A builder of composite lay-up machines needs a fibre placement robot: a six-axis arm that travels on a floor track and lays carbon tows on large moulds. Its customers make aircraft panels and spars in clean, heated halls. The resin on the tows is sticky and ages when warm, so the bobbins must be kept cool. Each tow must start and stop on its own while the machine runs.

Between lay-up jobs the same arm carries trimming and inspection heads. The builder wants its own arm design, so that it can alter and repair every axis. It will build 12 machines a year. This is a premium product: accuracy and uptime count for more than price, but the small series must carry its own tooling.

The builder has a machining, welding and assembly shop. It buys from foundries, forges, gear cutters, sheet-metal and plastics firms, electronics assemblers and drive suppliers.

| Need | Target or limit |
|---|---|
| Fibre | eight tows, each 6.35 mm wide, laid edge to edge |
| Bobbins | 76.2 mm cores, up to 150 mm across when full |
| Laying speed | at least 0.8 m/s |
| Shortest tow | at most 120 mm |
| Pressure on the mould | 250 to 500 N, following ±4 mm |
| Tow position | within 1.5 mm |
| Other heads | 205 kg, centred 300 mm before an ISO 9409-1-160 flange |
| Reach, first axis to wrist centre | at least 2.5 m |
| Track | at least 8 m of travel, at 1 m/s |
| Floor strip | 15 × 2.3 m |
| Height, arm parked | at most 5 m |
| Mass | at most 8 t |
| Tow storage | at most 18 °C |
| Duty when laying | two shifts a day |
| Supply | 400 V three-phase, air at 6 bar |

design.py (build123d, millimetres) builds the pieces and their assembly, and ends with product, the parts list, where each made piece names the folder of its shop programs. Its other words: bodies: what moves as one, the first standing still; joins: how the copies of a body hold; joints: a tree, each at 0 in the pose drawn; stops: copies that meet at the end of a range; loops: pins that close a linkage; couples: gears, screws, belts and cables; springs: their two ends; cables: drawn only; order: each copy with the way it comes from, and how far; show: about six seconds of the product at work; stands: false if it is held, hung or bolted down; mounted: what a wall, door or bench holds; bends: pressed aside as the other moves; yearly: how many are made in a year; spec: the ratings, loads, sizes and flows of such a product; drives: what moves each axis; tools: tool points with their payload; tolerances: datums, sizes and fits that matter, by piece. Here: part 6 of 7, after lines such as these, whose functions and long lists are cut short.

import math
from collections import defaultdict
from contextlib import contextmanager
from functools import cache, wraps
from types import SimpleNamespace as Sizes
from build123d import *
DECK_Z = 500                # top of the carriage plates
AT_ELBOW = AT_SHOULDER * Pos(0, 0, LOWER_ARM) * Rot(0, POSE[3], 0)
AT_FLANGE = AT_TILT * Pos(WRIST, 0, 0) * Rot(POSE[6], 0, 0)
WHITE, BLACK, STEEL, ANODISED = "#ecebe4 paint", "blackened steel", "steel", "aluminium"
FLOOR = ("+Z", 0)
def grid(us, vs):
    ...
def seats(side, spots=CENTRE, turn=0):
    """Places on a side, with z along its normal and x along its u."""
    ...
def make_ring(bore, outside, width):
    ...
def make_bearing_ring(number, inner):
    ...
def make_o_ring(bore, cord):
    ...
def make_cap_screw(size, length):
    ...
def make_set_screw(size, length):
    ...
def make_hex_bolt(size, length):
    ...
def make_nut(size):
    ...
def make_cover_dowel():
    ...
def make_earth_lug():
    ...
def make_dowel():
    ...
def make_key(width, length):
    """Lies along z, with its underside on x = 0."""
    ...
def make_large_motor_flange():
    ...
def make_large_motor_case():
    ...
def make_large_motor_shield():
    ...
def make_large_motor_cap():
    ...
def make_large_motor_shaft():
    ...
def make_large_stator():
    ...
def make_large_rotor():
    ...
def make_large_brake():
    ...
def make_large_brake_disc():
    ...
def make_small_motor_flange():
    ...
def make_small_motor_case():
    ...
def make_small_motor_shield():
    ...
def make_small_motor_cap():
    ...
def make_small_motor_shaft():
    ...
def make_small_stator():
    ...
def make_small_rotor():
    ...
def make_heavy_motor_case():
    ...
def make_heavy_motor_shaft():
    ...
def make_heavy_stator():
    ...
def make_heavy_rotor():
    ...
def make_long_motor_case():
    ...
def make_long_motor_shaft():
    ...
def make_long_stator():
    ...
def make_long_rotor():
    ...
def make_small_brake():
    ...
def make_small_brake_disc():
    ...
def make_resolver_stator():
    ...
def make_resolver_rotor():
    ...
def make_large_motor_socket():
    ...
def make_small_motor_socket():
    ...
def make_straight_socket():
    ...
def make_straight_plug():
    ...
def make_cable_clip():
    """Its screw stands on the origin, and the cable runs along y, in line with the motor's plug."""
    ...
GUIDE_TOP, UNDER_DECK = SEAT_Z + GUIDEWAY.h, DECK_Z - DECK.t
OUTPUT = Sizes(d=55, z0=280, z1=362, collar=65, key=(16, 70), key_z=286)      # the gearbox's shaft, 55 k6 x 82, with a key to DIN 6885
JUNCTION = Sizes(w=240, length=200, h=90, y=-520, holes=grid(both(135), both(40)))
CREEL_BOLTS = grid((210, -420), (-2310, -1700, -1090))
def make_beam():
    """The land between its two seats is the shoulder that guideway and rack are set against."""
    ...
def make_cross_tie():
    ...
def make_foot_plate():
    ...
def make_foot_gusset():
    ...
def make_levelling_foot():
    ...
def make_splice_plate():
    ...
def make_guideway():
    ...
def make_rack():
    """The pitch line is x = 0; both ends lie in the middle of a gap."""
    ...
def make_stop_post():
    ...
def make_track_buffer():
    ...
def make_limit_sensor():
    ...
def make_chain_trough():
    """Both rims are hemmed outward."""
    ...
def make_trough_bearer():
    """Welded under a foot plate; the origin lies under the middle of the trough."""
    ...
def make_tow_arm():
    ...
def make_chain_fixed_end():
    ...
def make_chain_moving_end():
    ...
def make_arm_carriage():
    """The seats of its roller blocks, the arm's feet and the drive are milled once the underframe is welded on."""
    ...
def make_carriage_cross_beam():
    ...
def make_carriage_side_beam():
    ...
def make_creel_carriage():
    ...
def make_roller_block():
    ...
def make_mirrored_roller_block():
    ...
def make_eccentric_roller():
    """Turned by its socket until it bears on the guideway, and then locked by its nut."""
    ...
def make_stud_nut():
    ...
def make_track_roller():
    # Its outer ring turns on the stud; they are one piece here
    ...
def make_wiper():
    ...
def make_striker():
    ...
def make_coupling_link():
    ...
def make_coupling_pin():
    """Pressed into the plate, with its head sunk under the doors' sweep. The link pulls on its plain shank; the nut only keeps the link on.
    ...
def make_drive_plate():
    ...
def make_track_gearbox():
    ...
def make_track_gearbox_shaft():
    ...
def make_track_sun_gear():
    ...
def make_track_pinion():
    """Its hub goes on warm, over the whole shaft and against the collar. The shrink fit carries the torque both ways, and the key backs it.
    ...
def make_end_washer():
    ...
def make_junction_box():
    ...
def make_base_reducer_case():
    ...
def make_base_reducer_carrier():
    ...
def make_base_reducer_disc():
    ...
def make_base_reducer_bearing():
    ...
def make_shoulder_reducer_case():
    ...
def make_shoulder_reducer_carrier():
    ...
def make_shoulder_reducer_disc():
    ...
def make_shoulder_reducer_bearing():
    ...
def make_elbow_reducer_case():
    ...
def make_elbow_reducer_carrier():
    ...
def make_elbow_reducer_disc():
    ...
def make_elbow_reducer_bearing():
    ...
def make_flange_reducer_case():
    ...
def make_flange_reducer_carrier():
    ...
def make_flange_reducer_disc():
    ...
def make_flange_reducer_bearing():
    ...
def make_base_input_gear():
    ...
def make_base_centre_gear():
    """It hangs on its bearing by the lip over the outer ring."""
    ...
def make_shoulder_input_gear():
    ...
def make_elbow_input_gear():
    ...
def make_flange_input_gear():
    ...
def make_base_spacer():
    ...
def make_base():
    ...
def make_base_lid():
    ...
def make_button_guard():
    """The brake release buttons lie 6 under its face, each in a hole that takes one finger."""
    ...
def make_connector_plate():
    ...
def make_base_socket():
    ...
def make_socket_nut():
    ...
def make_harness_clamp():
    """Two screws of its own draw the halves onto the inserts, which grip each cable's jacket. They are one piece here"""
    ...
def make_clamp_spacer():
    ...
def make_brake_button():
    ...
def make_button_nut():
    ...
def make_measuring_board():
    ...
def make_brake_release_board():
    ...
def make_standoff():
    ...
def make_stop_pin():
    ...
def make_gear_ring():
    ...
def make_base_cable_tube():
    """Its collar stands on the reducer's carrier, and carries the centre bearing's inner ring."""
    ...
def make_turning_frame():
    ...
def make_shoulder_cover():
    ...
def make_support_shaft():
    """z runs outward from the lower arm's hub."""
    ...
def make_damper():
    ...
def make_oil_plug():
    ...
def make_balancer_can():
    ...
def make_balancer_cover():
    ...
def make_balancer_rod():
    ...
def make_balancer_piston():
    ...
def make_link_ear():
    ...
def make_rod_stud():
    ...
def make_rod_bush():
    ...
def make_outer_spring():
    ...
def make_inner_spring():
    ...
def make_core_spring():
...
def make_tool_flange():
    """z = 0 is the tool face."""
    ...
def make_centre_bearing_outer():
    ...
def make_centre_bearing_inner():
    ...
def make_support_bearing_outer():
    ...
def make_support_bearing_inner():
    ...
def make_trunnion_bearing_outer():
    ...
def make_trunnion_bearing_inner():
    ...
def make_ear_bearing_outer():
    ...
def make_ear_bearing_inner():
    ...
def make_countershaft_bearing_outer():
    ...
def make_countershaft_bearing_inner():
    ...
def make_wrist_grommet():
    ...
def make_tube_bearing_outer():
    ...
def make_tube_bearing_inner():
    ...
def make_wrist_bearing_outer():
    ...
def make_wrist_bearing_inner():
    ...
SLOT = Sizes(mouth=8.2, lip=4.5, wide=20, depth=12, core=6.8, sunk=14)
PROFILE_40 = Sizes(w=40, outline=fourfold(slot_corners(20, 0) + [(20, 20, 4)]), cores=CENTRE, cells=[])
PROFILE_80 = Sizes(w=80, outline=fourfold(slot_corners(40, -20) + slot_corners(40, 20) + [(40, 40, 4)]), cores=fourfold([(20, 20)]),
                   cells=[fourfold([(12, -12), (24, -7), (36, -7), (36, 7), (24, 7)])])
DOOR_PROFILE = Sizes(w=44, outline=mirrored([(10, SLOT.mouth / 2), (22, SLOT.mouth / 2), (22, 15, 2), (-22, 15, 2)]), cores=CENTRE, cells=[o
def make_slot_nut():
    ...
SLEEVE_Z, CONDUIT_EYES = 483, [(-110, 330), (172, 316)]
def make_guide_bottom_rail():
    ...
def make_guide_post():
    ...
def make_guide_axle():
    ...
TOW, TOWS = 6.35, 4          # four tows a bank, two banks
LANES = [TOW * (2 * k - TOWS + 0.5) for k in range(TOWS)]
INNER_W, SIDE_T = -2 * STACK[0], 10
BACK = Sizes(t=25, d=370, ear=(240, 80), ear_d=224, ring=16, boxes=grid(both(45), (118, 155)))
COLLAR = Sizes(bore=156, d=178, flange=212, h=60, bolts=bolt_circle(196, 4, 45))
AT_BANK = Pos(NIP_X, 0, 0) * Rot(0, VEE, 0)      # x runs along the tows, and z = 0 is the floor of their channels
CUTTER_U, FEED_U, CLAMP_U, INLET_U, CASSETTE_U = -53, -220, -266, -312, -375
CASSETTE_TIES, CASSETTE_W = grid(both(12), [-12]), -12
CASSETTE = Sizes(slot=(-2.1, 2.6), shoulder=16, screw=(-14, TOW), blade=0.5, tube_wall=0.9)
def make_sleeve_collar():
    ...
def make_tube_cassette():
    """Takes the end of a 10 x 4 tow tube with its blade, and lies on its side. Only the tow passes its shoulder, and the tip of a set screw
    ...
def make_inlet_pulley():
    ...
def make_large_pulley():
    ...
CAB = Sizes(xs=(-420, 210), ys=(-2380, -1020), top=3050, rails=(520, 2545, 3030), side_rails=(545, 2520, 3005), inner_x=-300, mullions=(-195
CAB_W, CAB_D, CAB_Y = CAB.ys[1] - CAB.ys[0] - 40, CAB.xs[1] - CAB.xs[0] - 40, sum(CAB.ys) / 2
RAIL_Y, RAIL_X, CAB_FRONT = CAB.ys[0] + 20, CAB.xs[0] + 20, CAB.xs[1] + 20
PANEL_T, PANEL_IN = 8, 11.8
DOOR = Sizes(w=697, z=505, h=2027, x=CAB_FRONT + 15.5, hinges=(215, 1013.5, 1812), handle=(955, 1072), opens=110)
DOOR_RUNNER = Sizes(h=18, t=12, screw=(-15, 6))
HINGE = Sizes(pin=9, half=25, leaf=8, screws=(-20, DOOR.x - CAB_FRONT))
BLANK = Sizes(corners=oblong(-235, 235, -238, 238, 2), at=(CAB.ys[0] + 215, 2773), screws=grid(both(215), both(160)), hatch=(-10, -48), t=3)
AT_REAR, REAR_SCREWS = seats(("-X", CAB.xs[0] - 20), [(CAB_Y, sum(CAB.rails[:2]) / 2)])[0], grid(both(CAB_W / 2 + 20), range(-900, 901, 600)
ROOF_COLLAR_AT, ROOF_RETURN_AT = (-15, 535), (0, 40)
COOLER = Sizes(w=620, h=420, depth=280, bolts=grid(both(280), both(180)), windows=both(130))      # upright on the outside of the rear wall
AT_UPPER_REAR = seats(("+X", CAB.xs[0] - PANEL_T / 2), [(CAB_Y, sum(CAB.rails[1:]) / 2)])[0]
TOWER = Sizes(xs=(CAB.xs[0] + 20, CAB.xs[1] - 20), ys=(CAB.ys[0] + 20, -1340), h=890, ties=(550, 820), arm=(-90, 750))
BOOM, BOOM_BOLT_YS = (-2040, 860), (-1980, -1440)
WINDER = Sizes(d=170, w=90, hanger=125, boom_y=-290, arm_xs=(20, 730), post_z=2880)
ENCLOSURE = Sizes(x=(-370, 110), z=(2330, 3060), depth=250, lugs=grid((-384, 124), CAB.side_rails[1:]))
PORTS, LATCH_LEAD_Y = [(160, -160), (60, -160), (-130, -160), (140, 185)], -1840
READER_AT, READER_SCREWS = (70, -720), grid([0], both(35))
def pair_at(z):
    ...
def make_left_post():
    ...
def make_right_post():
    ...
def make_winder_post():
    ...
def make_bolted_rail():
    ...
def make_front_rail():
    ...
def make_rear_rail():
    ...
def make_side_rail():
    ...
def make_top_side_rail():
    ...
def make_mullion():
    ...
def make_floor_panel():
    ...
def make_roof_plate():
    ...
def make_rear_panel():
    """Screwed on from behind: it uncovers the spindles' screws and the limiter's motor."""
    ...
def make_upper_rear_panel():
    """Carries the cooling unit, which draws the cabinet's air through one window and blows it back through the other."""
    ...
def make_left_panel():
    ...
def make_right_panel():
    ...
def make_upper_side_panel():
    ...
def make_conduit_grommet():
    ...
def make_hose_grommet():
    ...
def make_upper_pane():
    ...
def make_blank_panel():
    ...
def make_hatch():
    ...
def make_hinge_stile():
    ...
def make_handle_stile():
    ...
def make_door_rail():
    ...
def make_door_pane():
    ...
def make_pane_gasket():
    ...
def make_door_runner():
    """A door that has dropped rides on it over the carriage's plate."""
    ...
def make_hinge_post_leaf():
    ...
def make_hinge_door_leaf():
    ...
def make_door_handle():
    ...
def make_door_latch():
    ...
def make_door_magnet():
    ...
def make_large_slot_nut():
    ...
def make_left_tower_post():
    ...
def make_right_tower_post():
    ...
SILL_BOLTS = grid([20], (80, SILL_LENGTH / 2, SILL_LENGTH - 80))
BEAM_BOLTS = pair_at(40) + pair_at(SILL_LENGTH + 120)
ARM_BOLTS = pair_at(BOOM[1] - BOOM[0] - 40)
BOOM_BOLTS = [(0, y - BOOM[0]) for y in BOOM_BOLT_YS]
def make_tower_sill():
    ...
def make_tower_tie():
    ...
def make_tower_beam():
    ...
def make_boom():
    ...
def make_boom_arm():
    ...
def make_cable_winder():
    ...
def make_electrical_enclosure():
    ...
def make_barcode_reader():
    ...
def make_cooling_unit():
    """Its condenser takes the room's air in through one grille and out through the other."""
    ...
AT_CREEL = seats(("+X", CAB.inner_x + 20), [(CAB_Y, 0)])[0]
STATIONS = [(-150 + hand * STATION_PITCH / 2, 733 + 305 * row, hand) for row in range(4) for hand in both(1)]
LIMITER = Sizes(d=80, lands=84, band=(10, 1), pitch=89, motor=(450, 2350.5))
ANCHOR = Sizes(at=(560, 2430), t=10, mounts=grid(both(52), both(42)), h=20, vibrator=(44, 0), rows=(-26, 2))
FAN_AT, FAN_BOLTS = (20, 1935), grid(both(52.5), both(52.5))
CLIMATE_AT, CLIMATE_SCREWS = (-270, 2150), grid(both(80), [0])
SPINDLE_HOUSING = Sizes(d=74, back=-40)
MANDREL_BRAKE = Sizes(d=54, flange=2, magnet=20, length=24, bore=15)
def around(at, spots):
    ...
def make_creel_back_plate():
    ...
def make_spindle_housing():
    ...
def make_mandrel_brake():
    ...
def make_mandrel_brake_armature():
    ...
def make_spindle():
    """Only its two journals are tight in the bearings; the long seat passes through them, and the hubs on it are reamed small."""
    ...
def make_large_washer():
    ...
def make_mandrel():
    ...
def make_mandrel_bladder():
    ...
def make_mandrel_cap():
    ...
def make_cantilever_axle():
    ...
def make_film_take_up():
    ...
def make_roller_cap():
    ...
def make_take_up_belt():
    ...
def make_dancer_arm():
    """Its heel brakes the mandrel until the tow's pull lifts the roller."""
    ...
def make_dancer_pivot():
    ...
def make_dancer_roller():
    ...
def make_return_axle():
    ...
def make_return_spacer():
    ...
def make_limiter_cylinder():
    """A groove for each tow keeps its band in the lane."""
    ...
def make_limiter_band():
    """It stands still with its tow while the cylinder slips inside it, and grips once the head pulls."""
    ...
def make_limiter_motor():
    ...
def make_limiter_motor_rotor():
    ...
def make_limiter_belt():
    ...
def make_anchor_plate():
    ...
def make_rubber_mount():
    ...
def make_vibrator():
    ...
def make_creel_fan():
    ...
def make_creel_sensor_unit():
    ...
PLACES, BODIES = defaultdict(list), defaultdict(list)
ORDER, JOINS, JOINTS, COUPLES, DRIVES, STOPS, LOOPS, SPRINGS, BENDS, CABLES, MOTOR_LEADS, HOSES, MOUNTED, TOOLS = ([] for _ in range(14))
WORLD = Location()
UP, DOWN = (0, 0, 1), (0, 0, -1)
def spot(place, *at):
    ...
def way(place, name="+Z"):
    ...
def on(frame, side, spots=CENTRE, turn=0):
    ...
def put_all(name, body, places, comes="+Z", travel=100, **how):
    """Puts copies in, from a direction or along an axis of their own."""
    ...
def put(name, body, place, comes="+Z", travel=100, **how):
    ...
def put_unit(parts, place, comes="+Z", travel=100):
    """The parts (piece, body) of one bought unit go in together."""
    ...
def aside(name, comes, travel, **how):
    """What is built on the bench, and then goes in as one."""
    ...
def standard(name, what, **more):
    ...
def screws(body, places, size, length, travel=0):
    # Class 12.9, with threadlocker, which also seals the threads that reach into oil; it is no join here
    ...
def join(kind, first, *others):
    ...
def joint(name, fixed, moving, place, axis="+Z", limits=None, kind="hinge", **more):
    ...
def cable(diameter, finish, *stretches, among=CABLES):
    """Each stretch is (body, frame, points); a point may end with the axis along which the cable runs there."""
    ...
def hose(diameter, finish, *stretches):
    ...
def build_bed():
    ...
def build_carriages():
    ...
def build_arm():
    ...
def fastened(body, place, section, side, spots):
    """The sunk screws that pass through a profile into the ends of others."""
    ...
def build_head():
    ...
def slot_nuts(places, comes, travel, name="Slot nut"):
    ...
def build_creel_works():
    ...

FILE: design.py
def cabinet_side(k):
    """Two posts, three rails and two panels; k is 0 on the left and 1 on the right."""
    body, y, out = "carriage", CAB.ys[k], ("-Y", "+Y")[k]
    flank, across = (out, y + 40 * k - 20), (1, 0, 0)
    rear, front = Pos(CAB.xs[0], y, DECK_Z) * Rot(0, 0, 180), Pos(CAB.xs[1], y, DECK_Z)
    with aside(f"cabinet side {k + 1}", way(WORLD, out), 100):
        put(("Right post", "Left post")[k], body, rear)
        put_all("Side rail", body, seats(("+X", RAIL_X), grid([y], CAB.side_rails[:2]), 180 * k))
        put_all("Top side rail", body, seats(("+X", RAIL_X), [(y, CAB.side_rails[2])]))
        lower, upper = seats(("-Y", y + PANEL_T / 2), [(sum(CAB.xs) / 2, sum(CAB.side_rails[n:n + 2]) / 2) for n in (0, 1)])
        put(("Left panel", "Right panel")[k], body, lower, across, 620)
        put("Upper side panel", body, upper, across, 620)
        for name, ports in (("Conduit grommet", PORTS[:3]), ("Hose grommet", PORTS[3:])):
            join("press", f"Upper side panel-{k + 1}", *put_all(name, body, on(upper, ("+Z", PANEL_T), ports), travel=25))
        if not k:
            slot_nuts(seats(flank, ENCLOSURE.lugs), across, 600)
            put("Barcode reader", body, lower * Pos(*READER_AT, PANEL_T))
            screws(body, on(lower, ("-Z", 0), around(READER_AT, READER_SCREWS)), 5, 16)
        put(("Left post", "Winder post")[k], body, front, across)
        if not k:
            slot_nuts(seats(("+X", CAB_FRONT), around(BLANK.at, BLANK.screws[:2]), 90), UP, 470)
        slot_nuts([nut for nut in on(AT_REAR, FLOOR, REAR_SCREWS, 90) if abs(nut.position.Y - y) < 1], UP, 2450)
        for post in (rear, front):
            fastened(body, post, PROFILE_40, "+X", [(0, z - DECK_Z) for z in CAB.side_rails])
        slot_nuts(seats(flank, [(CAB.xs[1], DOOR.z + z) for z in DOOR.hinges], 90), DOWN, 1900)
        if k:
            put("Cable winder", body, seats(flank, [(CAB.xs[1], WINDER.post_z)])[0])
            fastened(body, front, PROFILE_40, "-Y", [(0, WINDER.post_z - DECK_Z)])
    return seats((out, flank[1] + SLOT.sunk * (1 - 2 * k)), grid(CAB.xs, CAB.rails) + grid([CAB.inner_x], CAB.side_rails[:2]))


def build_cabinet():
    body, along, middle_x = "carriage", (0, 1, 0), sum(CAB.xs) / 2
    bottom = seats(("+Y", RAIL_Y), grid(CAB.xs, CAB.rails[:1]))
    put("Bolted rail", body, bottom[0], UP)
    put("Floor panel", body, Pos(middle_x, CAB_Y, CAB.rails[0] - PANEL_T / 2), "+X", 30)
    put("Bolted rail", body, bottom[1], "+X", 30)
    screws(body, seats(("+Z", DECK_Z + 40 - SLOT.sunk), CREEL_BOLTS), 8, 40)
    left_screws = cabinet_side(0)
    rear_rails = seats(("+Y", RAIL_Y), grid(CAB.xs[:1], CAB.rails[1:]))
    put("Rear rail", body, rear_rails[0], UP, 60)
    with aside("cooled panel", UP, CAB.top - CAB.rails[1]):
        put("Upper rear panel", body, AT_UPPER_REAR)
        put("Cooling unit", body, on(AT_UPPER_REAR, ("-Z", 0), turn=180)[0])
        screws(body, on(AT_UPPER_REAR, ("+Z", PANEL_T), COOLER.bolts), 8, 20)
    put("Rear rail", body, rear_rails[1], UP, 60)
    blank, latch = seats(("+X", CAB_FRONT), [BLANK.at, (CAB_Y, CAB.rails[1])])
    sill_nuts = seats(("+Z", CAB.top), grid(CAB.xs, [TOWER.ys[0] + 40 + z for _, z in SILL_BOLTS]), 90)
    with aside("cabinet front", along, 100):
        head, top = (seats(("+Y", RAIL_Y), [(CAB.xs[1], z)], turn)[0] for z, turn in zip(CAB.rails[1:], (180, 0)))
        put("Front rail", body, head)
        put_all("Mullion", body, seats(("+Z", CAB.rails[1] + 20), grid(CAB.xs[1:], CAB.mullions)))
        half_bay = (CAB.mullions[1] - CAB.mullions[0]) / 2
        put_all("Upper pane", body, seats(("+X", CAB.xs[1] - PANEL_T / 2), [(y + half_bay, sum(CAB.rails[1:]) / 2) for y in CAB.mullions]), UP, 470)
        slot_nuts(on(blank, FLOOR, BLANK.screws[2:], 90), UP, 420)
        slot_nuts([latch], along, 700)
        put("Front rail", body, top, UP)
        slot_nuts(sill_nuts[3:], along, CAB_W, "Large slot nut")
        for rail in (head, top):
            fastened(body, rail, PROFILE_40, "-Y", [(0, y - RAIL_Y) for y in CAB.mullions])
    slot_nuts(sill_nuts[:3], along, CAB_W, "Large slot nut")
    with aside("creel works", along, CAB_W + 30):
        build_creel_works()
    roof = Pos(middle_x, CAB_Y, CAB.rails[2] - PANEL_T / 2)
    with aside("cabinet roof", along, CAB_W + 30):
        put("Roof plate", body, roof)
        put("Sleeve collar", body, roof * Pos(*ROOF_COLLAR_AT, PANEL_T))
        screws(body, on(roof, ("-Z", 0), around(ROOF_COLLAR_AT, COLLAR.bolts)), 6, 20)
        join("press", put("Conduit grommet", body, roof * Pos(*ROOF_RETURN_AT, PANEL_T), travel=25), "Roof plate-1")
    screws(body, left_screws, 8, 45, 70)
    screws(body, cabinet_side(1), 8, 45, 70)
    put("Rear panel", body, AT_REAR)
    screws(body, on(AT_REAR, ("+Z", PANEL_T), REAR_SCREWS), 6, 16)
    with aside("blank panel", way(blank), 50):
        put("Blank panel", body, blank)
        put("Hatch", body, blank * Pos(*BLANK.hatch, BLANK.t))
        screws(body, on(blank, ("+Z", 2 * BLANK.t), [BLANK.hatch]), 8, 16)
        put(standard("Nut M8", "ISO4032 M8"), body, on(blank, ("-Z", 0), [BLANK.hatch])[0])
    screws(body, on(blank, ("+Z", BLANK.t), BLANK.screws), 6, 12)
    put("Door latch", body, latch)
    screws(body, [latch * Pos(0, 0, 6)], 6, 16)
    wall = seats(("-Y", CAB.ys[0] - 20))[0]
    put("Electrical enclosure", body, wall)
    screws(body, on(wall, ("+Z", 3), ENCLOSURE.lugs), 6, 12)


def build_doors():
    for name, hand, y in (("left door", 1, CAB.ys[0] - 20), ("right door", -1, CAB.ys[1] + 20)):
        door = Pos(DOOR.x, y, DOOR.z) * Rot(0, 0, 90 * hand)
        stiles = door * Pos(22, 0, 0), door * Pos(DOOR.w - 22, 0, 0) * Rot(0, 0, 180)
        with aside(name, (1, 0, 0), 100):
            stile = put("Hinge stile", name, stiles[0])
            put_all("Door rail", name, [on(door, ("+X", 44), [(0, z)], turn)[0] for z, turn in ((22, 90), (DOOR.h - 22, -90))])
            pane = put("Door pane", name, on(door, ("-Y", PANEL_T / 2), [(DOOR.w / 2, DOOR.h / 2)])[0], "+X", DOOR.w)
            join("glue", put("Handle stile", name, stiles[1], "-X"), put("Door magnet", name, stiles[1] * Pos(0, 0, DOOR.h - 5)))
            for place in stiles:
                fastened(name, place, DOOR_PROFILE, "-X", grid([0], (22, DOOR.h - 22)))
            grip = Pos(DOOR.x + 15, y + hand * (DOOR.w - 22), DOOR.z) * Rot(0, 0, -90)
            put("Door handle", name, grip, "+Y")
            screws(name, on(grip, ("-Y", -30), grid([0], DOOR.handle)), 6, 40)
            front, back = ("-Y", "+Y")[::hand]
            join("glue", put("Pane gasket", name, on(door, (front, -hand * PANEL_T / 2), [(DOOR.w / 2, DOOR.h / 2)])[0]), pane)
            runner = on(stiles[1], (back, hand * 15), [DOOR_RUNNER.screw])[0]
            put("Door runner", name, runner)
            screws(name, [runner * Pos(0, 0, DOOR_RUNNER.t - 5)], 4, 16)
        for z in DOOR.hinges:
            hinge = Pos(CAB_FRONT, y, DOOR.z + z) * Rot(90 + 90 * hand, 0, 0)
            leaves = put_unit([("Hinge post leaf", "carriage"), ("Hinge door leaf", name)], hinge, "+Y")
            for body, x in zip(("carriage", name), HINGE.screws):
                screws(body, on(hinge, ("+Y", HINGE.leaf - 6), [(x, 0)]), 6, 12)
        joint(name, "carriage", name, hinge * Pos(0, HINGE.pin, 0), limits=(0, DOOR.opens))      # its magnet keeps it shut under the latch, which it doesn't touch
        STOPS.append({"joint": name, "at": DOOR.opens, "between": [stile, leaves[0]]})


def build_tower():
    body, top = "carriage", CAB.top + TOWER.h
    with aside("tower", UP, 100):
        sills = [seats(("+Y", TOWER.ys[0] + 40), [(TOWER.xs[1], CAB.top + 40)])[0], seats(("-Y", TOWER.ys[1] - 40), [(TOWER.xs[0], CAB.top + 40)], 180)[0]]
        put("Tower sill", body, sills[0])
        for k in (1, 0):
            for n, y in enumerate(TOWER.ys):
                post, left = Pos(TOWER.xs[k], y, CAB.top) * Rot(0, 0, 180 * (1 - k)), n != k
                put("Left tower post" if left else "Right tower post", body, post)
                if k:
                    put_all("Tower tie", body, seats(("+X", TOWER.xs[0] + 40), [(y, CAB.top + z) for z in TOWER.ties]), "-Z")
                elif not n:
                    put("Tower sill", body, sills[1], (-1, 0, 0))
                fastened(body, post, PROFILE_80, "-Y" if left else "+Y", pair_at(40))
                fastened(body, post, PROFILE_80, "+X", [p for z in TOWER.ties for p in pair_at(z)])
    screws(body, [place for sill in sills for place in on(sill, ("-Y", SLOT.sunk - 40), SILL_BOLTS)], 8, 75)
    for place in seats(("+Y", TOWER.ys[0] - 40), grid(TOWER.xs, [top + 40])):
        put("Tower beam", body, place, UP)
        fastened(body, place, PROFILE_80, "-Y", BEAM_BOLTS)
    boom = seats(("+Y", BOOM[0]), [(TOWER.xs[1], top + 120)])[0]
    put("Boom", body, boom, UP)
    screws(body, on(boom, ("-Y", -40), BOOM_BOLTS), 8, 180)
    put_all("Nut M8", body, on(boom, ("+Y", 120), BOOM_BOLTS))
    arm = seats(("+X", TOWER.xs[1] + TOWER.arm[0]), [(BOOM[1] - 40, top + 40)])[0]
    with aside("boom arm", DOWN, 100):
        put("Boom arm", body, arm)
        slot_nuts(on(boom, ("-Y", 40), ARM_BOLTS), (-1, 0, 0), 140, "Large slot nut")
    screws(body, on(boom, ("-Y", SLOT.sunk - 40), ARM_BOLTS), 8, 75)
    hooks = on(boom, ("+Y", 40), [(20, WINDER.boom_y - BOOM[0])], 50) + on(arm, ("-Y", -40), grid([20], WINDER.arm_xs))
    put_all("Cable winder", body, hooks)
    screws(body, [on(hook, ("-Z", SLOT.sunk - 80))[0] for hook in hooks], 8, 80)


def build_creel():
    build_cabinet()
    build_doors()
    build_tower()


def hang_sleeve_and_conduits():
    middle_x, left, right = sum(CAB.xs) / 2, CAB.ys[0] - 20, CAB.ys[1]
    roof = Pos(middle_x + ROOF_COLLAR_AT[0], CAB_Y + ROOF_COLLAR_AT[1], CAB.rails[2] + PANEL_T / 2 + COLLAR.h)
    ports = [(middle_x + u, sum(CAB.side_rails[1:]) / 2 + v) for u, v in PORTS]

    def sleeve(across=0):
        return [("carriage", roof, [(across, 0, 0, "+Z"), (across, 0, 380, "+Z")]),
                ("carriage", Pos(across, 0, 0), [(-120, -990, 3715, "+Y"), (-40, -725, 3615), (70, -450, 3535), (200, -125, 3470), (330, 220, 3335)]),
                ("frame", Pos(across, 0, 0), [(520, 625, 3005)]),
                ("arm housing", Pos(across, 0, 0), [(790, 900, 2620)]),
                ("arm housing", AT_ELBOW, [(x, 110 - across, SLEEVE_Z, "+X") for x in (-290, 245)] + [(646, 180 - across, 435), (940, 215 - across, 420)]),
                ("flange", AT_FLANGE, [(-COLLAR.h, BACK.ear[0] - across, BACK.ear[1], "+X")])]

    def from_enclosure(port):
        return [(ports[port][0], y, ports[port][1], "+Y") for y in (left, right)]

    hose(COLLAR.d, "#7b7775 fabric", *sleeve())
    anchor = AT_CREEL * Pos(*ANCHOR.at, SIDE_T + ANCHOR.h + ANCHOR.t)
    for k, row in enumerate(ANCHOR.rows):
        for lane, y in enumerate(LANES):      # tow tubes 10 x 4 with a bore of 8 x 2 and a stiffening blade, drawn round
            across, z = 2 * y * (1 - 2 * k), 38 - 36 * k + 4 * lane
            hose(4, "#e6e3da plastic", ("carriage", anchor, [(row, v, TOW * (2 * lane + 1), "+Y") for v in (-CASSETTE.shoulder, 20)]), ("carriage", roof, [(across, 0, -200, "+Z")]), *sleeve(across),
                 ("flange", AT_FLANGE, [(90, BACK.ear[0] - across, BACK.ear[1], "+X")]), ("head", AT_FLANGE, [(240 - across / 2, 50, z, "-Y")]),
                 ("head", AT_FLANGE * Rot(180 * k, 0, 0) * AT_BANK, [(CASSETTE_U + u, y, CASSETTE_W, "+X") for u in (-20, 10)]))
    cable(70, "#1b1b1c rubber", ("carriage", WORLD, from_enclosure(0) + [(170, -890, 2530), (215, -930, 2200), (230, -950, 1830), (330, -900, 1550), (400, -690, 1460), (480, -455, 1545)]),
          ("frame", WORLD, [(560, -330, 1860), (610, -265, 2145), (680, -130, 2250)]), ("lower arm", WORLD, [(900, 150, 2185)]),
          ("arm housing", AT_ELBOW, [(-295, -430, -5), (-90, -400, 150), (110, -215, 280), (HOUSE.front, *CONDUIT_EYES[0], "+X"), (455, -130, 385), (760, -190, 530), (1015, -260, 600)]),
          ("flange", AT_FLANGE, [(BACK.t + 122, 0, 200, "-Z")]))
    cable(70, "#1b1b1c rubber", ("carriage", WORLD, from_enclosure(1) + [(10, -800, 2450), (0, -785, 1850), (-20, -590, 1560), (-130, -140, 1530)]),
          ("frame", WORLD, [(-330, 430, 1500), (-250, 790, 1680)]), ("lower arm", WORLD, [(100, 920, 1950), (520, 1230, 1975)]),
          ("arm housing", AT_ELBOW, [(-90, 430, 20), (110, 330, 250), (HOUSE.front, *CONDUIT_EYES[1], "+X"), (610, 170, 300), (1000, 330, 240)]),
          ("flange", AT_FLANGE, [(20, 250, -110, "+X"), (130, 62, -146, "-Y")]))
    hose(6, "grey rubber", ("lower arm", WORLD, [(100, 920, 1950), (280, 1015, 1785), (650, 1180, 1555)]),      # the camera's data lead leaves the second conduit in a loop
         ("arm housing", WORLD, [(790, 1210, 1315), (1005, 1280, 1225), (1235, 1360, 1340), (1425, 1415, 1525)]), ("arm housing", AT_ELBOW, [(610, 170, 300)]))
    hose(88, "black plastic", ("flange", AT_FLANGE, [(BACK.t + 122, 0, z, "-Z") for z in (260, 200)]))      # cuffs of the first conduit
    hose(88, "black plastic", ("frame", WORLD, [(670, -150, 2246), (690, -110, 2254)]))
    cable(70, "#1b1b1c rubber", ("carriage", WORLD, from_enclosure(2) + [(-60, -800, 2400), (80, -800, 1600, "-Z"), (80, -790, UNDER_DECK + 20, "-Z"),
                                                                         (80, JUNCTION.y - JUNCTION.length / 2, UNDER_DECK - 48, "+Y")]))
    hose(50, "#1b1b1c rubber", ("carriage", AT_UPPER_REAR, [(COOLER.windows[1], 90, 0, "+Z")]),
         ("carriage", WORLD, [(ports[3][0], right - 100, ports[3][1], "+Y"), (ports[3][0], right, ports[3][1], "+Y"), (90, -685, 3115), (-40, -320, 3410), (150, -130, 3620), (330, 225, 3490)]),
         ("frame", WORLD, [(540, 700, 3140)]), ("arm housing", WORLD, [(790, 920, 2700)]))      # cold air into the sleeve
    hose(70, "#1b1b1c rubber", ("carriage", WORLD, [(middle_x, CAB_Y + ROOF_RETURN_AT[1], CAB.rails[2] + z, "+Z") for z in (-PANEL_T / 2, 30)] + [(-250, -1500, 3310), (-250, -1565, 3510), (-250, -1440, 3745),
                                                    (-250, -1200, 3730), (-190, -1160, 3450)]))      # and back
    slung = (("carriage", (170, -850, 2530)), ("carriage", (130, -290, 3595)), ("frame", (480, 645, 3080)), ("arm housing", (790, 900, 2740)))
    for winder, (body, eye) in zip(PLACES["Cable winder"], slung):      # the winders' ropes carry the first conduit and the sleeve
        hose(3, STEEL, ("carriage", Pos(*spot(winder, 0, 0, WINDER.hanger)), [(0, 0, -WINDER.d / 2)]), (body, WORLD, [eye]))

    port = ("carriage", WORLD, [(ports[2][0], left + 200, ports[2][1], "-Y"), (ports[2][0], left, ports[2][1], "-Y")])
    over = CAB.side_rails[1] + 70
    cable(8, "#d9731a rubber", ("carriage", AT_CREEL, [(LIMITER.motor[0], v, -80, "+Y") for v in (LIMITER.motor[1] + 30, over - 60)] + [(LIMITER.motor[0] - 60, over, -80, "-X")]), port)
    cable(6, "grey rubber", ("carriage", AT_CREEL, [(*CLIMATE_AT, SIDE_T, "-Z"), (*CLIMATE_AT, -20, "-Z"), (CLIMATE_AT[0], over - 60, -70, "+Y"),
                                                    (CLIMATE_AT[0] - 60, over, -50, "-X")]), port)
    for k, (u, v, hand) in enumerate(STATIONS):      # each mandrel's brake
        z, lane = SPINDLE_HOUSING.back - 12, u + hand * (70 - 2.5 * k)
        cable(4, "grey rubber", ("carriage", AT_CREEL, [(u + hand * MANDREL_BRAKE.d / 2, v, z, "+X" if hand > 0 else "-X"), (lane, v + 60, z, "+Y"), (lane, over - 60, z, "+Y"), (lane - 60, over, z, "-X")]), port)
    cable(4, "grey rubber", ("carriage", AT_CREEL, [(FAN_AT[0], v, 20, "+Y") for v in (FAN_AT[1] + 60, over - 60)] + [(FAN_AT[0] - 60, over, 20, "-X")]), port)
    hose(6, "#2f5fb0 plastic", ("carriage", anchor, [(*ANCHOR.vibrator, 70, "+Z"), (0, 150, 130, "-X")]), port)
    cable(8, "black rubber", ("carriage", AT_UPPER_REAR, [(COOLER.windows[0], -100, 0, "+Z")]), port)
    x, z = middle_x + READER_AT[0], sum(CAB.side_rails[:2]) / 2 + READER_AT[1]
    cable(5, "grey rubber", ("carriage", WORLD, [(x, left + 16, z, "+Y"), (x, left + 50, z + 40, "+Z"), (x, left + 60, 2400, "+Z"), (x - 60, left + 230, 2540, "+Z")]), port)
    cable(4, "grey rubber", ("carriage", WORLD, [(CAB_FRONT - 2, CAB_Y - 40, CAB.rails[1], "-Y"), (CAB_FRONT - 8, CAB_Y - 100, CAB.rails[1], "-Y"), (CAB.xs[1], LATCH_LEAD_Y, CAB.rails[1], "-X"),
                                                 (CAB.xs[1] - 40, LATCH_LEAD_Y, CAB.rails[1], "-X")]), port)


build_bed()
build_carriages()
build_creel()
build_arm()
build_head()
hang_sleeve_and_conduits()

if __name__ == "__main__":
    assembly = Compound(children=[
        *[place * make_beam() for place in PLACES["Beam"]],  # Beam
        *[place * make_cross_tie() for place in PLACES["Cross tie"]],  # Cross tie
        *[place * make_foot_plate() for place in PLACES["Foot plate"]],  # Foot plate
        *[place * make_foot_gusset() for place in PLACES["Foot gusset"]],  # Foot gusset
        *[place * make_trough_bearer() for place in PLACES["Trough bearer"]],  # Trough bearer
        *[place * make_stop_post() for place in PLACES["Stop post"]],  # Stop post
        *[place * make_levelling_foot() for place in PLACES["Levelling foot"]],  # Levelling foot
        *[place * make_nut(24) for place in PLACES["Nut M24"]],  # Nut M24
        *[place * make_splice_plate() for place in PLACES["Splice plate"]],  # Splice plate
        *[place * make_cap_screw(12, 25) for place in PLACES["Screw M12x25"]],  # Screw M12x25
        *[place * make_guideway() for place in PLACES["Guideway"]],  # Guideway
        *[place * make_rack() for place in PLACES["Rack"]],  # Rack
        *[place * make_cap_screw(10, 30) for place in PLACES["Screw M10x30"]],  # Screw M10x30
        *[place * make_chain_trough() for place in PLACES["Chain trough"]],  # Chain trough
        *[place * make_cap_screw(6, 10) for place in PLACES["Screw M6x10"]],  # Screw M6x10
        *[place * make_junction_box() for place in PLACES["Junction box"]],  # Junction box
        *[place * make_cap_screw(6, 16) for place in PLACES["Screw M6x16"]],  # Screw M6x16
        *[place * make_earth_lug() for place in PLACES["Earth lug"]],  # Earth lug
        *[place * make_track_buffer() for place in PLACES["Track buffer"]],  # Track buffer
        *[place * make_limit_sensor() for place in PLACES["Limit sensor"]],  # Limit sensor
        *[place * make_cap_screw(5, 35) for place in PLACES["Screw M5x35"]],  # Screw M5x35
        *[place * make_mirrored_roller_block() for place in PLACES["Mirrored roller block"]],  # Mirrored roller block
        *[place * make_track_roller() for place in PLACES["Track roller"]],  # Track roller
        *[place * make_eccentric_roller() for place in PLACES["Eccentric roller"]],  # Eccentric roller
        *[place * make_stud_nut() for place in PLACES["Stud nut"]],  # Stud nut
        *[place * make_wiper() for place in PLACES["Wiper"]],  # Wiper
        *[place * make_cap_screw(6, 20) for place in PLACES["Screw M6x20"]],  # Screw M6x20
        *[place * make_roller_block() for place in PLACES["Roller block"]],  # Roller block
        *[place * make_arm_carriage() for place in PLACES["Arm carriage"]],  # Arm carriage
        *[place * make_carriage_cross_beam() for place in PLACES["Carriage cross beam"]],  # Carriage cross beam
        *[place * make_carriage_side_beam() for place in PLACES["Carriage side beam"]],  # Carriage side beam
        *[place * make_tow_arm() for place in PLACES["Tow arm"]],  # Tow arm
        *[place * make_cap_screw(16, 40) for place in PLACES["Screw M16x40"]],  # Screw M16x40
        *[place * make_creel_carriage() for place in PLACES["Creel carriage"]],  # Creel carriage
        *[place * make_striker() for place in PLACES["Striker"]],  # Striker
        *[place * make_coupling_pin() for place in PLACES["Coupling pin"]],  # Coupling pin
        *[place * make_coupling_link() for place in PLACES["Coupling link"]],  # Coupling link
        *[place * make_drive_plate() for place in PLACES["Drive plate"]],  # Drive plate
        *[place * make_cap_screw(16, 45) for place in PLACES["Screw M16x45"]],  # Screw M16x45
        *[place * make_track_gearbox() for place in PLACES["Track gearbox"]],  # Track gearbox
        *[place * make_track_gearbox_shaft() for place in PLACES["Track gearbox shaft"]],  # Track gearbox shaft
        *[place * make_key(*OUTPUT.key) for place in PLACES["Key 16x70"]],  # Key 16x70
        *[place * make_track_pinion() for place in PLACES["Track pinion"]],  # Track pinion
        *[place * make_end_washer() for place in PLACES["End washer"]],  # End washer
        *[place * make_cap_screw(12, 30) for place in PLACES["Screw M12x30"]],  # Screw M12x30
        *[place * make_large_motor_flange() for place in PLACES["Large motor flange"]],  # Large motor flange
        *[place * make_ring(25, 40, 7) for place in PLACES["Lip seal 25x40x7"]],  # Lip seal 25x40x7
        *[place * make_bearing_ring("6205", inner=False) for place in PLACES["Bearing 6205 outer"]],  # Bearing 6205 outer
        *[place * make_bearing_ring("6205", inner=True) for place in PLACES["Bearing 6205 inner"]],  # Bearing 6205 inner
        *[place * make_large_motor_shaft() for place in PLACES["Large motor shaft"]],  # Large motor shaft
        *[place * make_large_rotor() for place in PLACES["Large rotor"]],  # Large rotor
        *[place * make_large_motor_case() for place in PLACES["Large motor case"]],  # Large motor case
        *[place * make_large_stator() for place in PLACES["Large stator"]],  # Large stator
        *[place * make_large_motor_shield() for place in PLACES["Large motor shield"]],  # Large motor shield
        *[place * make_large_brake() for place in PLACES["Large brake"]],  # Large brake
        *[place * make_large_brake_disc() for place in PLACES["Large brake disc"]],  # Large brake disc
        *[place * make_resolver_stator() for place in PLACES["Resolver stator"]],  # Resolver stator
        *[place * make_resolver_rotor() for place in PLACES["Resolver rotor"]],  # Resolver rotor
        *[place * make_large_motor_cap() for place in PLACES["Large motor cap"]],  # Large motor cap
        *[place * make_cap_screw(6, 60) for place in PLACES["Screw M6x60"]],  # Screw M6x60
        *[place * make_o_ring(140, 3) for place in PLACES["O ring 140x3"]],  # O ring 140x3
        *[place * make_key(8, 32) for place in PLACES["Key 8x32"]],  # Key 8x32
        *[place * make_track_sun_gear() for place in PLACES["Track sun gear"]],  # Track sun gear
        *[place * make_cap_screw(8, 25) for place in PLACES["Screw M8x25"]],  # Screw M8x25
        *[place * make_large_motor_socket() for place in PLACES["Large motor socket"]],  # Large motor socket

        *[place * make_cap_screw(12, 35) for place in PLACES["Screw M12x35"]],  # Screw M12x35
        *[place * make_chain_fixed_end() for place in PLACES["Chain fixed end"]],  # Chain fixed end
        *[place * make_chain_moving_end() for place in PLACES["Chain moving end"]],  # Chain moving end
        *[place * make_cap_screw(8, 70) for place in PLACES["Screw M8x70"]],  # Screw M8x70
        *[place * make_bolted_rail() for place in PLACES["Bolted rail"]],  # Bolted rail
        *[place * make_floor_panel() for place in PLACES["Floor panel"]],  # Floor panel
        *[place * make_cap_screw(8, 40) for place in PLACES["Screw M8x40"]],  # Screw M8x40
        *[place * make_right_post() for place in PLACES["Right post"]],  # Right post
        *[place * make_side_rail() for place in PLACES["Side rail"]],  # Side rail
        *[place * make_top_side_rail() for place in PLACES["Top side rail"]],  # Top side rail
        *[place * make_left_panel() for place in PLACES["Left panel"]],  # Left panel
        *[place * make_upper_side_panel() for place in PLACES["Upper side panel"]],  # Upper side panel
        *[place * make_conduit_grommet() for place in PLACES["Conduit grommet"]],  # Conduit grommet
        *[place * make_hose_grommet() for place in PLACES["Hose grommet"]],  # Hose grommet
        *[place * make_slot_nut() for place in PLACES["Slot nut"]],  # Slot nut
        *[place * make_barcode_reader() for place in PLACES["Barcode reader"]],  # Barcode reader
        *[place * make_cap_screw(5, 16) for place in PLACES["Screw M5x16"]],  # Screw M5x16
        *[place * make_left_post() for place in PLACES["Left post"]],  # Left post
        *[place * make_cap_screw(8, 45) for place in PLACES["Screw M8x45"]],  # Screw M8x45
        *[place * make_rear_rail() for place in PLACES["Rear rail"]],  # Rear rail
        *[place * make_upper_rear_panel() for place in PLACES["Upper rear panel"]],  # Upper rear panel
        *[place * make_cooling_unit() for place in PLACES["Cooling unit"]],  # Cooling unit
        *[place * make_cap_screw(8, 20) for place in PLACES["Screw M8x20"]],  # Screw M8x20
        *[place * make_front_rail() for place in PLACES["Front rail"]],  # Front rail
        *[place * make_mullion() for place in PLACES["Mullion"]],  # Mullion
        *[place * make_upper_pane() for place in PLACES["Upper pane"]],  # Upper pane
        *[place * make_large_slot_nut() for place in PLACES["Large slot nut"]],  # Large slot nut
        *[place * make_creel_back_plate() for place in PLACES["Creel back plate"]],  # Creel back plate
        *[place * make_cap_screw(8, 35) for place in PLACES["Screw M8x35"]],  # Screw M8x35
        *[place * make_spindle_housing() for place in PLACES["Spindle housing"]],  # Spindle housing
        *[place * make_bearing_ring("6001", inner=False) for place in PLACES["Bearing 6001 outer"]],  # Bearing 6001 outer
        *[place * make_bearing_ring("6001", inner=True) for place in PLACES["Bearing 6001 inner"]],  # Bearing 6001 inner
        *[place * make_spindle() for place in PLACES["Spindle"]],  # Spindle
        *[place * make_mandrel_brake() for place in PLACES["Mandrel brake"]],  # Mandrel brake
        *[place * make_mandrel_brake_armature() for place in PLACES["Mandrel brake armature"]],  # Mandrel brake armature
        *[place * make_cap_screw(5, 50) for place in PLACES["Screw M5x50"]],  # Screw M5x50
        *[place * make_mandrel() for place in PLACES["Mandrel"]],  # Mandrel
        *[place * make_large_washer() for place in PLACES["Large washer"]],  # Large washer
        *[place * make_cap_screw(5, 12) for place in PLACES["Screw M5x12"]],  # Screw M5x12
        *[place * make_mandrel_bladder() for place in PLACES["Mandrel bladder"]],  # Mandrel bladder
        *[place * make_mandrel_cap() for place in PLACES["Mandrel cap"]],  # Mandrel cap
        *[place * make_cantilever_axle() for place in PLACES["Cantilever axle"]],  # Cantilever axle
        *[place * make_cap_screw(6, 25) for place in PLACES["Screw M6x25"]],  # Screw M6x25
        *[place * make_film_take_up() for place in PLACES["Film take up"]],  # Film take up
        *[place * make_roller_cap() for place in PLACES["Roller cap"]],  # Roller cap
        *[place * make_take_up_belt() for place in PLACES["Take up belt"]],  # Take up belt
        *[place * make_dancer_arm() for place in PLACES["Dancer arm"]],  # Dancer arm
        *[place * make_dancer_roller() for place in PLACES["Dancer roller"]],  # Dancer roller
        *[place * make_dancer_pivot() for place in PLACES["Dancer pivot"]],  # Dancer pivot
        *[place * make_limiter_motor() for place in PLACES["Limiter motor"]],  # Limiter motor
        *[place * make_limiter_motor_rotor() for place in PLACES["Limiter motor rotor"]],  # Limiter motor rotor
        *[place * make_large_pulley() for place in PLACES["Large pulley"]],  # Large pulley
        *[place * make_limiter_cylinder() for place in PLACES["Limiter cylinder"]],  # Limiter cylinder
        *[place * make_limiter_band() for place in PLACES["Limiter band"]],  # Limiter band
        *[place * make_limiter_belt() for place in PLACES["Limiter belt"]],  # Limiter belt
        *[place * make_return_axle() for place in PLACES["Return axle"]],  # Return axle
        *[place * make_return_spacer() for place in PLACES["Return spacer"]],  # Return spacer
        *[place * make_cap_screw(5, 20) for place in PLACES["Screw M5x20"]],  # Screw M5x20
        *[place * make_inlet_pulley() for place in PLACES["Inlet pulley"]],  # Inlet pulley
        *[place * make_ring(5.3, 10, 1) for place in PLACES["Washer M5"]],  # Washer M5
        *[place * make_rubber_mount() for place in PLACES["Rubber mount"]],  # Rubber mount
        *[place * make_anchor_plate() for place in PLACES["Anchor plate"]],  # Anchor plate
        *[place * make_tube_cassette() for place in PLACES["Tube cassette"]],  # Tube cassette
        *[place * make_set_screw(3, 6) for place in PLACES["Set screw M3x6"]],  # Set screw M3x6
        *[place * make_cap_screw(4, 60) for place in PLACES["Screw M4x60"]],  # Screw M4x60
        *[place * make_vibrator() for place in PLACES["Vibrator"]],  # Vibrator
        *[place * make_creel_fan() for place in PLACES["Creel fan"]],  # Creel fan
        *[place * make_cap_screw(4, 45) for place in PLACES["Screw M4x45"]],  # Screw M4x45
        *[place * make_creel_sensor_unit() for place in PLACES["Creel sensor unit"]],  # Creel sensor unit
        *[place * make_roof_plate() for place in PLACES["Roof plate"]],  # Roof plate
        *[place * make_sleeve_collar() for place in PLACES["Sleeve collar"]],  # Sleeve collar
        *[place * make_right_panel() for place in PLACES["Right panel"]],  # Right panel
        *[place * make_winder_post() for place in PLACES["Winder post"]],  # Winder post
        *[place * make_cable_winder() for place in PLACES["Cable winder"]],  # Cable winder
        *[place * make_rear_panel() for place in PLACES["Rear panel"]],  # Rear panel
        *[place * make_blank_panel() for place in PLACES["Blank panel"]],  # Blank panel
        *[place * make_hatch() for place in PLACES["Hatch"]],  # Hatch
        *[place * make_cap_screw(8, 16) for place in PLACES["Screw M8x16"]],  # Screw M8x16
        *[place * make_nut(8) for place in PLACES["Nut M8"]],  # Nut M8
        *[place * make_cap_screw(6, 12) for place in PLACES["Screw M6x12"]],  # Screw M6x12
        *[place * make_door_latch() for place in PLACES["Door latch"]],  # Door latch
        *[place * make_electrical_enclosure() for place in PLACES["Electrical enclosure"]],  # Electrical enclosure
        *[place * make_hinge_stile() for place in PLACES["Hinge stile"]],  # Hinge stile
        *[place * make_door_rail() for place in PLACES["Door rail"]],  # Door rail
        *[place * make_door_pane() for place in PLACES["Door pane"]],  # Door pane
        *[place * make_handle_stile() for place in PLACES["Handle stile"]],  # Handle stile
        *[place * make_door_magnet() for place in PLACES["Door magnet"]],  # Door magnet
        *[place * make_cap_screw(8, 50) for place in PLACES["Screw M8x50"]],  # Screw M8x50
        *[place * make_door_handle() for place in PLACES["Door handle"]],  # Door handle
        *[place * make_cap_screw(6, 40) for place in PLACES["Screw M6x40"]],  # Screw M6x40
        *[place * make_pane_gasket() for place in PLACES["Pane gasket"]],  # Pane gasket
        *[place * make_door_runner() for place in PLACES["Door runner"]],  # Door runner
        *[place * make_cap_screw(4, 16) for place in PLACES["Screw M4x16"]],  # Screw M4x16
        *[place * make_hinge_post_leaf() for place in PLACES["Hinge post leaf"]],  # Hinge post leaf
        *[place * make_hinge_door_leaf() for place in PLACES["Hinge door leaf"]],  # Hinge door leaf
        *[place * make_tower_sill() for place in PLACES["Tower sill"]],  # Tower sill
        *[place * make_left_tower_post() for place in PLACES["Left tower post"]],  # Left tower post
        *[place * make_tower_tie() for place in PLACES["Tower tie"]],  # Tower tie
        *[place * make_cap_screw(8, 90) for place in PLACES["Screw M8x90"]],  # Screw M8x90
        *[place * make_right_tower_post() for place in PLACES["Right tower post"]],  # Right tower post
        *[place * make_cap_screw(8, 75) for place in PLACES["Screw M8x75"]],  # Screw M8x75
        *[place * make_tower_beam() for place in PLACES["Tower beam"]],  # Tower beam
        *[place * make_boom() for place in PLACES["Boom"]],  # Boom
        *[place * make_cap_screw(8, 180) for place in PLACES["Screw M8x180"]],  # Screw M8x180
        *[place * make_boom_arm() for place in PLACES["Boom arm"]],  # Boom arm
        *[place * make_cap_screw(8, 80) for place in PLACES["Screw M8x80"]],  # Screw M8x80
        *[place * make_base_spacer() for place in PLACES["Base spacer"]],  # Base spacer
        *[place * make_base() for place in PLACES["Base"]],  # Base
        *[place * make_hex_bolt(24, 110) for place in PLACES["Bolt M24x110"]],  # Bolt M24x110
        *[place * make_stop_pin() for place in PLACES["Stop pin"]],  # Stop pin
        *[place * make_set_screw(10, 20) for place in PLACES["Set screw M10x20"]],  # Set screw M10x20
        *[place * make_connector_plate() for place in PLACES["Connector plate"]],  # Connector plate
        *[place * make_base_socket() for place in PLACES["Base socket"]],  # Base socket
        *[place * make_socket_nut() for place in PLACES["Socket nut"]],  # Socket nut
        *[place * make_base_lid() for place in PLACES["Base lid"]],  # Base lid
        *[place * make_standoff() for place in PLACES["Standoff"]],  # Standoff
        *[place * make_clamp_spacer() for place in PLACES["Clamp spacer"]],  # Clamp spacer
        *[place * make_harness_clamp() for place in PLACES["Harness clamp"]],  # Harness clamp
        *[place * make_cap_screw(6, 30) for place in PLACES["Screw M6x30"]],  # Screw M6x30
        *[place * make_brake_button() for place in PLACES["Brake button"]],  # Brake button
        *[place * make_button_nut() for place in PLACES["Button nut"]],  # Button nut
        *[place * make_button_guard() for place in PLACES["Button guard"]],  # Button guard
        *[place * make_cap_screw(4, 20) for place in PLACES["Screw M4x20"]],  # Screw M4x20
        *[place * make_measuring_board() for place in PLACES["Measuring board"]],  # Measuring board
        *[place * make_cap_screw(3, 8) for place in PLACES["Screw M3x8"]],  # Screw M3x8
        *[place * make_brake_release_board() for place in PLACES["Brake release board"]],  # Brake release board
        *[place * make_base_reducer_case() for place in PLACES["Base reducer case"]],  # Base reducer case
        *[place * make_base_reducer_carrier() for place in PLACES["Base reducer carrier"]],  # Base reducer carrier
        *[place * make_base_reducer_disc() for place in PLACES["Base reducer disc"]],  # Base reducer disc
        *[place * make_base_reducer_bearing() for place in PLACES["Base reducer bearing"]],  # Base reducer bearing
        *[place * make_cap_screw(16, 130) for place in PLACES["Screw M16x130"]],  # Screw M16x130
        *[place * make_gear_ring() for place in PLACES["Gear ring"]],  # Gear ring
        *[place * make_cap_screw(12, 40) for place in PLACES["Screw M12x40"]],  # Screw M12x40
        *[place * make_dowel() for place in PLACES["Dowel"]],  # Dowel
        *[place * make_base_cable_tube() for place in PLACES["Base cable tube"]],  # Base cable tube
        *[place * make_centre_bearing_outer() for place in PLACES["Centre bearing outer"]],  # Centre bearing outer
        *[place * make_centre_bearing_inner() for place in PLACES["Centre bearing inner"]],  # Centre bearing inner
        *[place * make_base_centre_gear() for place in PLACES["Base centre gear"]],  # Base centre gear
        *[place * make_turning_frame() for place in PLACES["Turning frame"]],  # Turning frame
        *[place * make_ring(110, 130, 12) for place in PLACES["Lip seal 110x130x12"]],  # Lip seal 110x130x12
        *[place * make_oil_plug() for place in PLACES["Oil plug"]],  # Oil plug
        *[place * make_damper() for place in PLACES["Damper"]],  # Damper
        *[place * make_base_input_gear() for place in PLACES["Base input gear"]],  # Base input gear
        *[place * make_lower_arm() for place in PLACES["Lower arm"]],  # Lower arm
        *[place * make_arm_strap() for place in PLACES["Arm strap"]],  # Arm strap
        *[place * make_shoulder_reducer_case() for place in PLACES["Shoulder reducer case"]],  # Shoulder reducer case
        *[place * make_shoulder_reducer_carrier() for place in PLACES["Shoulder reducer carrier"]],  # Shoulder reducer carrier
        *[place * make_shoulder_reducer_disc() for place in PLACES["Shoulder reducer disc"]],  # Shoulder reducer disc
        *[place * make_shoulder_reducer_bearing() for place in PLACES["Shoulder reducer bearing"]],  # Shoulder reducer bearing
        *[place * make_cap_screw(20, 160) for place in PLACES["Screw M20x160"]],  # Screw M20x160
        *[place * make_shoulder_cover() for place in PLACES["Shoulder cover"]],  # Shoulder cover
        *[place * make_cap_screw(16, 80) for place in PLACES["Screw M16x80"]],  # Screw M16x80
        *[place * make_heavy_motor_shaft() for place in PLACES["Heavy motor shaft"]],  # Heavy motor shaft
        *[place * make_heavy_rotor() for place in PLACES["Heavy rotor"]],  # Heavy rotor
        *[place * make_heavy_motor_case() for place in PLACES["Heavy motor case"]],  # Heavy motor case
        *[place * make_heavy_stator() for place in PLACES["Heavy stator"]],  # Heavy stator
        *[place * make_shoulder_input_gear() for place in PLACES["Shoulder input gear"]],  # Shoulder input gear
        *[place * make_support_bearing_outer() for place in PLACES["Support bearing outer"]],  # Support bearing outer
        *[place * make_support_bearing_inner() for place in PLACES["Support bearing inner"]],  # Support bearing inner
        *[place * make_support_shaft() for place in PLACES["Support shaft"]],  # Support shaft
        *[place * make_cap_screw(16, 110) for place in PLACES["Screw M16x110"]],  # Screw M16x110
        *[place * make_balancer_can() for place in PLACES["Balancer can"]],  # Balancer can
        *[place * make_rod_bush() for place in PLACES["Rod bush"]],  # Rod bush
        *[place * make_outer_spring() for place in PLACES["Outer spring"]],  # Outer spring
        *[place * make_inner_spring() for place in PLACES["Inner spring"]],  # Inner spring
        *[place * make_core_spring() for place in PLACES["Core spring"]],  # Core spring
        *[place * make_balancer_rod() for place in PLACES["Balancer rod"]],  # Balancer rod
        *[place * make_balancer_piston() for place in PLACES["Balancer piston"]],  # Balancer piston
        *[place * make_hex_bolt(24, 55) for place in PLACES["Bolt M24x55"]],  # Bolt M24x55
        *[place * make_rod_stud() for place in PLACES["Rod stud"]],  # Rod stud
        *[place * make_link_ear() for place in PLACES["Link ear"]],  # Link ear
        *[place * make_ear_bearing_outer() for place in PLACES["Ear bearing outer"]],  # Ear bearing outer
        *[place * make_ear_bearing_inner() for place in PLACES["Ear bearing inner"]],  # Ear bearing inner
        *[place * make_balancer_cover() for place in PLACES["Balancer cover"]],  # Balancer cover
        *[place * make_cap_screw(10, 35) for place in PLACES["Screw M10x35"]],  # Screw M10x35
        *[place * make_trunnion_bearing_outer() for place in PLACES["Trunnion bearing outer"]],  # Trunnion bearing outer
        *[place * make_trunnion_bearing_inner() for place in PLACES["Trunnion bearing inner"]],  # Trunnion bearing inner
        *[place * make_trunnion_pin() for place in PLACES["Trunnion pin"]],  # Trunnion pin
        *[place * make_cap_screw(8, 60) for place in PLACES["Screw M8x60"]],  # Screw M8x60
        *[place * make_ear_pin() for place in PLACES["Ear pin"]],  # Ear pin
        *[place * make_arm_housing() for place in PLACES["Arm housing"]],  # Arm housing
        *[place * make_elbow_reducer_case() for place in PLACES["Elbow reducer case"]],  # Elbow reducer case
        *[place * make_elbow_reducer_carrier() for place in PLACES["Elbow reducer carrier"]],  # Elbow reducer carrier
        *[place * make_elbow_reducer_disc() for place in PLACES["Elbow reducer disc"]],  # Elbow reducer disc
        *[place * make_elbow_reducer_bearing() for place in PLACES["Elbow reducer bearing"]],  # Elbow reducer bearing
        *[place * make_cap_screw(12, 50) for place in PLACES["Screw M12x50"]],  # Screw M12x50
        *[place * make_elbow_input_gear() for place in PLACES["Elbow input gear"]],  # Elbow input gear
        *[place * make_tube_bearing_outer() for place in PLACES["Tube bearing outer"]],  # Tube bearing outer
        *[place * make_tube_bearing_inner() for place in PLACES["Tube bearing inner"]],  # Tube bearing inner
        *[place * make_ring(180, 210, 15) for place in PLACES["Lip seal 180x210x15"]],  # Lip seal 180x210x15
        *[place * make_front_shaft() for place in PLACES["Front shaft"]],  # Front shaft
        *[place * make_rear_shaft() for place in PLACES["Rear shaft"]],  # Rear shaft
        *[place * make_cap_screw(10, 60) for place in PLACES["Screw M10x60"]],  # Screw M10x60
        *[place * make_countershaft_bearing_outer() for place in PLACES["Countershaft bearing outer"]],  # Countershaft bearing outer
        *[place * make_countershaft_bearing_inner() for place in PLACES["Countershaft bearing inner"]],  # Countershaft bearing inner
        *[place * make_tube_wheel() for place in PLACES["Tube wheel"]],  # Tube wheel
        *[place * make_arm_cable_tube() for place in PLACES["Arm cable tube"]],  # Arm cable tube
        *[place * make_second_shaft() for place in PLACES["Second shaft"]],  # Second shaft
        *[place * make_key(8, 18) for place in PLACES["Key 8x18"]],  # Key 8x18
        *[place * make_first_wheel() for place in PLACES["First wheel"]],  # First wheel
        *[place * make_third_shaft() for place in PLACES["Third shaft"]],  # Third shaft
        *[place * make_second_wheel() for place in PLACES["Second wheel"]],  # Second wheel
        *[place * make_cover_dowel() for place in PLACES["Cover dowel"]],  # Cover dowel
        *[place * make_gear_cover() for place in PLACES["Gear cover"]],  # Gear cover
        *[place * make_ring(70, 90, 10) for place in PLACES["Lip seal 70x90x10"]],  # Lip seal 70x90x10
        *[place * make_twin_clamp() for place in PLACES["Twin clamp"]],  # Twin clamp
        *[place * make_cable_hood() for place in PLACES["Cable hood"]],  # Cable hood
        *[place * make_cable_clip() for place in PLACES["Cable clip"]],  # Cable clip
        *[place * make_small_motor_flange() for place in PLACES["Small motor flange"]],  # Small motor flange
        *[place * make_ring(17, 30, 7) for place in PLACES["Lip seal 17x30x7"]],  # Lip seal 17x30x7
        *[place * make_bearing_ring("6203", inner=False) for place in PLACES["Bearing 6203 outer"]],  # Bearing 6203 outer
        *[place * make_bearing_ring("6203", inner=True) for place in PLACES["Bearing 6203 inner"]],  # Bearing 6203 inner
        *[place * make_long_motor_shaft() for place in PLACES["Long motor shaft"]],  # Long motor shaft
        *[place * make_long_rotor() for place in PLACES["Long rotor"]],  # Long rotor
        *[place * make_long_motor_case() for place in PLACES["Long motor case"]],  # Long motor case
        *[place * make_long_stator() for place in PLACES["Long stator"]],  # Long stator
        *[place * make_small_motor_shield() for place in PLACES["Small motor shield"]],  # Small motor shield
        *[place * make_small_brake() for place in PLACES["Small brake"]],  # Small brake
        *[place * make_small_brake_disc() for place in PLACES["Small brake disc"]],  # Small brake disc
        *[place * make_small_motor_cap() for place in PLACES["Small motor cap"]],  # Small motor cap
        *[place * make_cap_screw(5, 60) for place in PLACES["Screw M5x60"]],  # Screw M5x60
        *[place * make_o_ring(90, 3) for place in PLACES["O ring 90x3"]],  # O ring 90x3
        *[place * make_key(5, 16) for place in PLACES["Key 5x16"]],  # Key 5x16
        *[place * make_motor_pinion() for place in PLACES["Motor pinion"]],  # Motor pinion
        *[place * make_small_motor_socket() for place in PLACES["Small motor socket"]],  # Small motor socket
        *[place * make_cap_screw(8, 30) for place in PLACES["Screw M8x30"]],  # Screw M8x30
        *[place * make_forearm_tube() for place in PLACES["Forearm tube"]],  # Forearm tube
        *[place * make_cap_screw(10, 40) for place in PLACES["Screw M10x40"]],  # Screw M10x40
        *[place * make_wrist_fork() for place in PLACES["Wrist fork"]],  # Wrist fork
        *[place * make_set_screw(10, 10) for place in PLACES["Set screw M10x10"]],  # Set screw M10x10
        *[place * make_wrist_damper() for place in PLACES["Wrist damper"]],  # Wrist damper
        *[place * make_bevel_gearbox() for place in PLACES["Bevel gearbox"]],  # Bevel gearbox
        *[place * make_crown_wheel() for place in PLACES["Crown wheel"]],  # Crown wheel
        *[place * make_small_motor_shaft() for place in PLACES["Small motor shaft"]],  # Small motor shaft
        *[place * make_small_rotor() for place in PLACES["Small rotor"]],  # Small rotor
        *[place * make_small_motor_case() for place in PLACES["Small motor case"]],  # Small motor case
        *[place * make_small_stator() for place in PLACES["Small stator"]],  # Small stator
        *[place * make_bevel_pinion() for place in PLACES["Bevel pinion"]],  # Bevel pinion
        *[place * make_tilt_housing() for place in PLACES["Tilt housing"]],  # Tilt housing
        *[place * make_flange_input_gear() for place in PLACES["Flange input gear"]],  # Flange input gear
        *[place * make_straight_socket() for place in PLACES["Straight socket"]],  # Straight socket
        *[place * make_tilt_lid() for place in PLACES["Tilt lid"]],  # Tilt lid
        *[place * make_cap_screw(4, 10) for place in PLACES["Screw M4x10"]],  # Screw M4x10
        *[place * make_flange_reducer_case() for place in PLACES["Flange reducer case"]],  # Flange reducer case
        *[place * make_flange_reducer_carrier() for place in PLACES["Flange reducer carrier"]],  # Flange reducer carrier
        *[place * make_flange_reducer_disc() for place in PLACES["Flange reducer disc"]],  # Flange reducer disc
        *[place * make_flange_reducer_bearing() for place in PLACES["Flange reducer bearing"]],  # Flange reducer bearing
        *[place * make_tool_flange() for place in PLACES["Tool flange"]],  # Tool flange
        *[place * make_cap_screw(10, 25) for place in PLACES["Screw M10x25"]],  # Screw M10x25
        *[place * make_ring(80, 100, 7) for place in PLACES["Lip seal 80x100x7"]],  # Lip seal 80x100x7
        *[place * make_wrist_bearing_outer() for place in PLACES["Wrist bearing outer"]],  # Wrist bearing outer
        *[place * make_wrist_bearing_inner() for place in PLACES["Wrist bearing inner"]],  # Wrist bearing inner
        *[place * make_wrist_wheel() for place in PLACES["Wrist wheel"]],  # Wrist wheel
        *[place * make_cap_screw(12, 60) for place in PLACES["Screw M12x60"]],  # Screw M12x60
        *[place * make_wrist_axle() for place in PLACES["Wrist axle"]],  # Wrist axle
        *[place * make_cap_screw(12, 55) for place in PLACES["Screw M12x55"]],  # Screw M12x55
        *[place * make_straight_plug() for place in PLACES["Straight plug"]],  # Straight plug
        *[place * make_wrist_grommet() for place in PLACES["Wrist grommet"]],  # Wrist grommet
        *[place * make_ring(30, 40, 7) for place in PLACES["Lip seal 30x40x7"]],  # Lip seal 30x40x7
        *[place * make_wrist_pinion_shaft() for place in PLACES["Wrist pinion shaft"]],  # Wrist pinion shaft
        *[place * make_key(8, 63) for place in PLACES["Key 8x63"]],  # Key 8x63
        *[place * make_wrist_third_shaft() for place in PLACES["Wrist third shaft"]],  # Wrist third shaft
        *[place * make_key(12, 25) for place in PLACES["Key 12x25"]],  # Key 12x25
        *[place * make_wrist_second_wheel() for place in PLACES["Wrist second wheel"]],  # Wrist second wheel
        *[place * make_wrist_cover() for place in PLACES["Wrist cover"]],  # Wrist cover
        *[place * make_guide_bottom_rail() for place in PLACES["Guide bottom rail"]],  # Guide bottom rail
        *[place * make_guide_post() for place in PLACES["Guide post"]],  # Guide post
        *[place * make_guide_axle() for place in PLACES["Guide axle"]],  # Guide axle
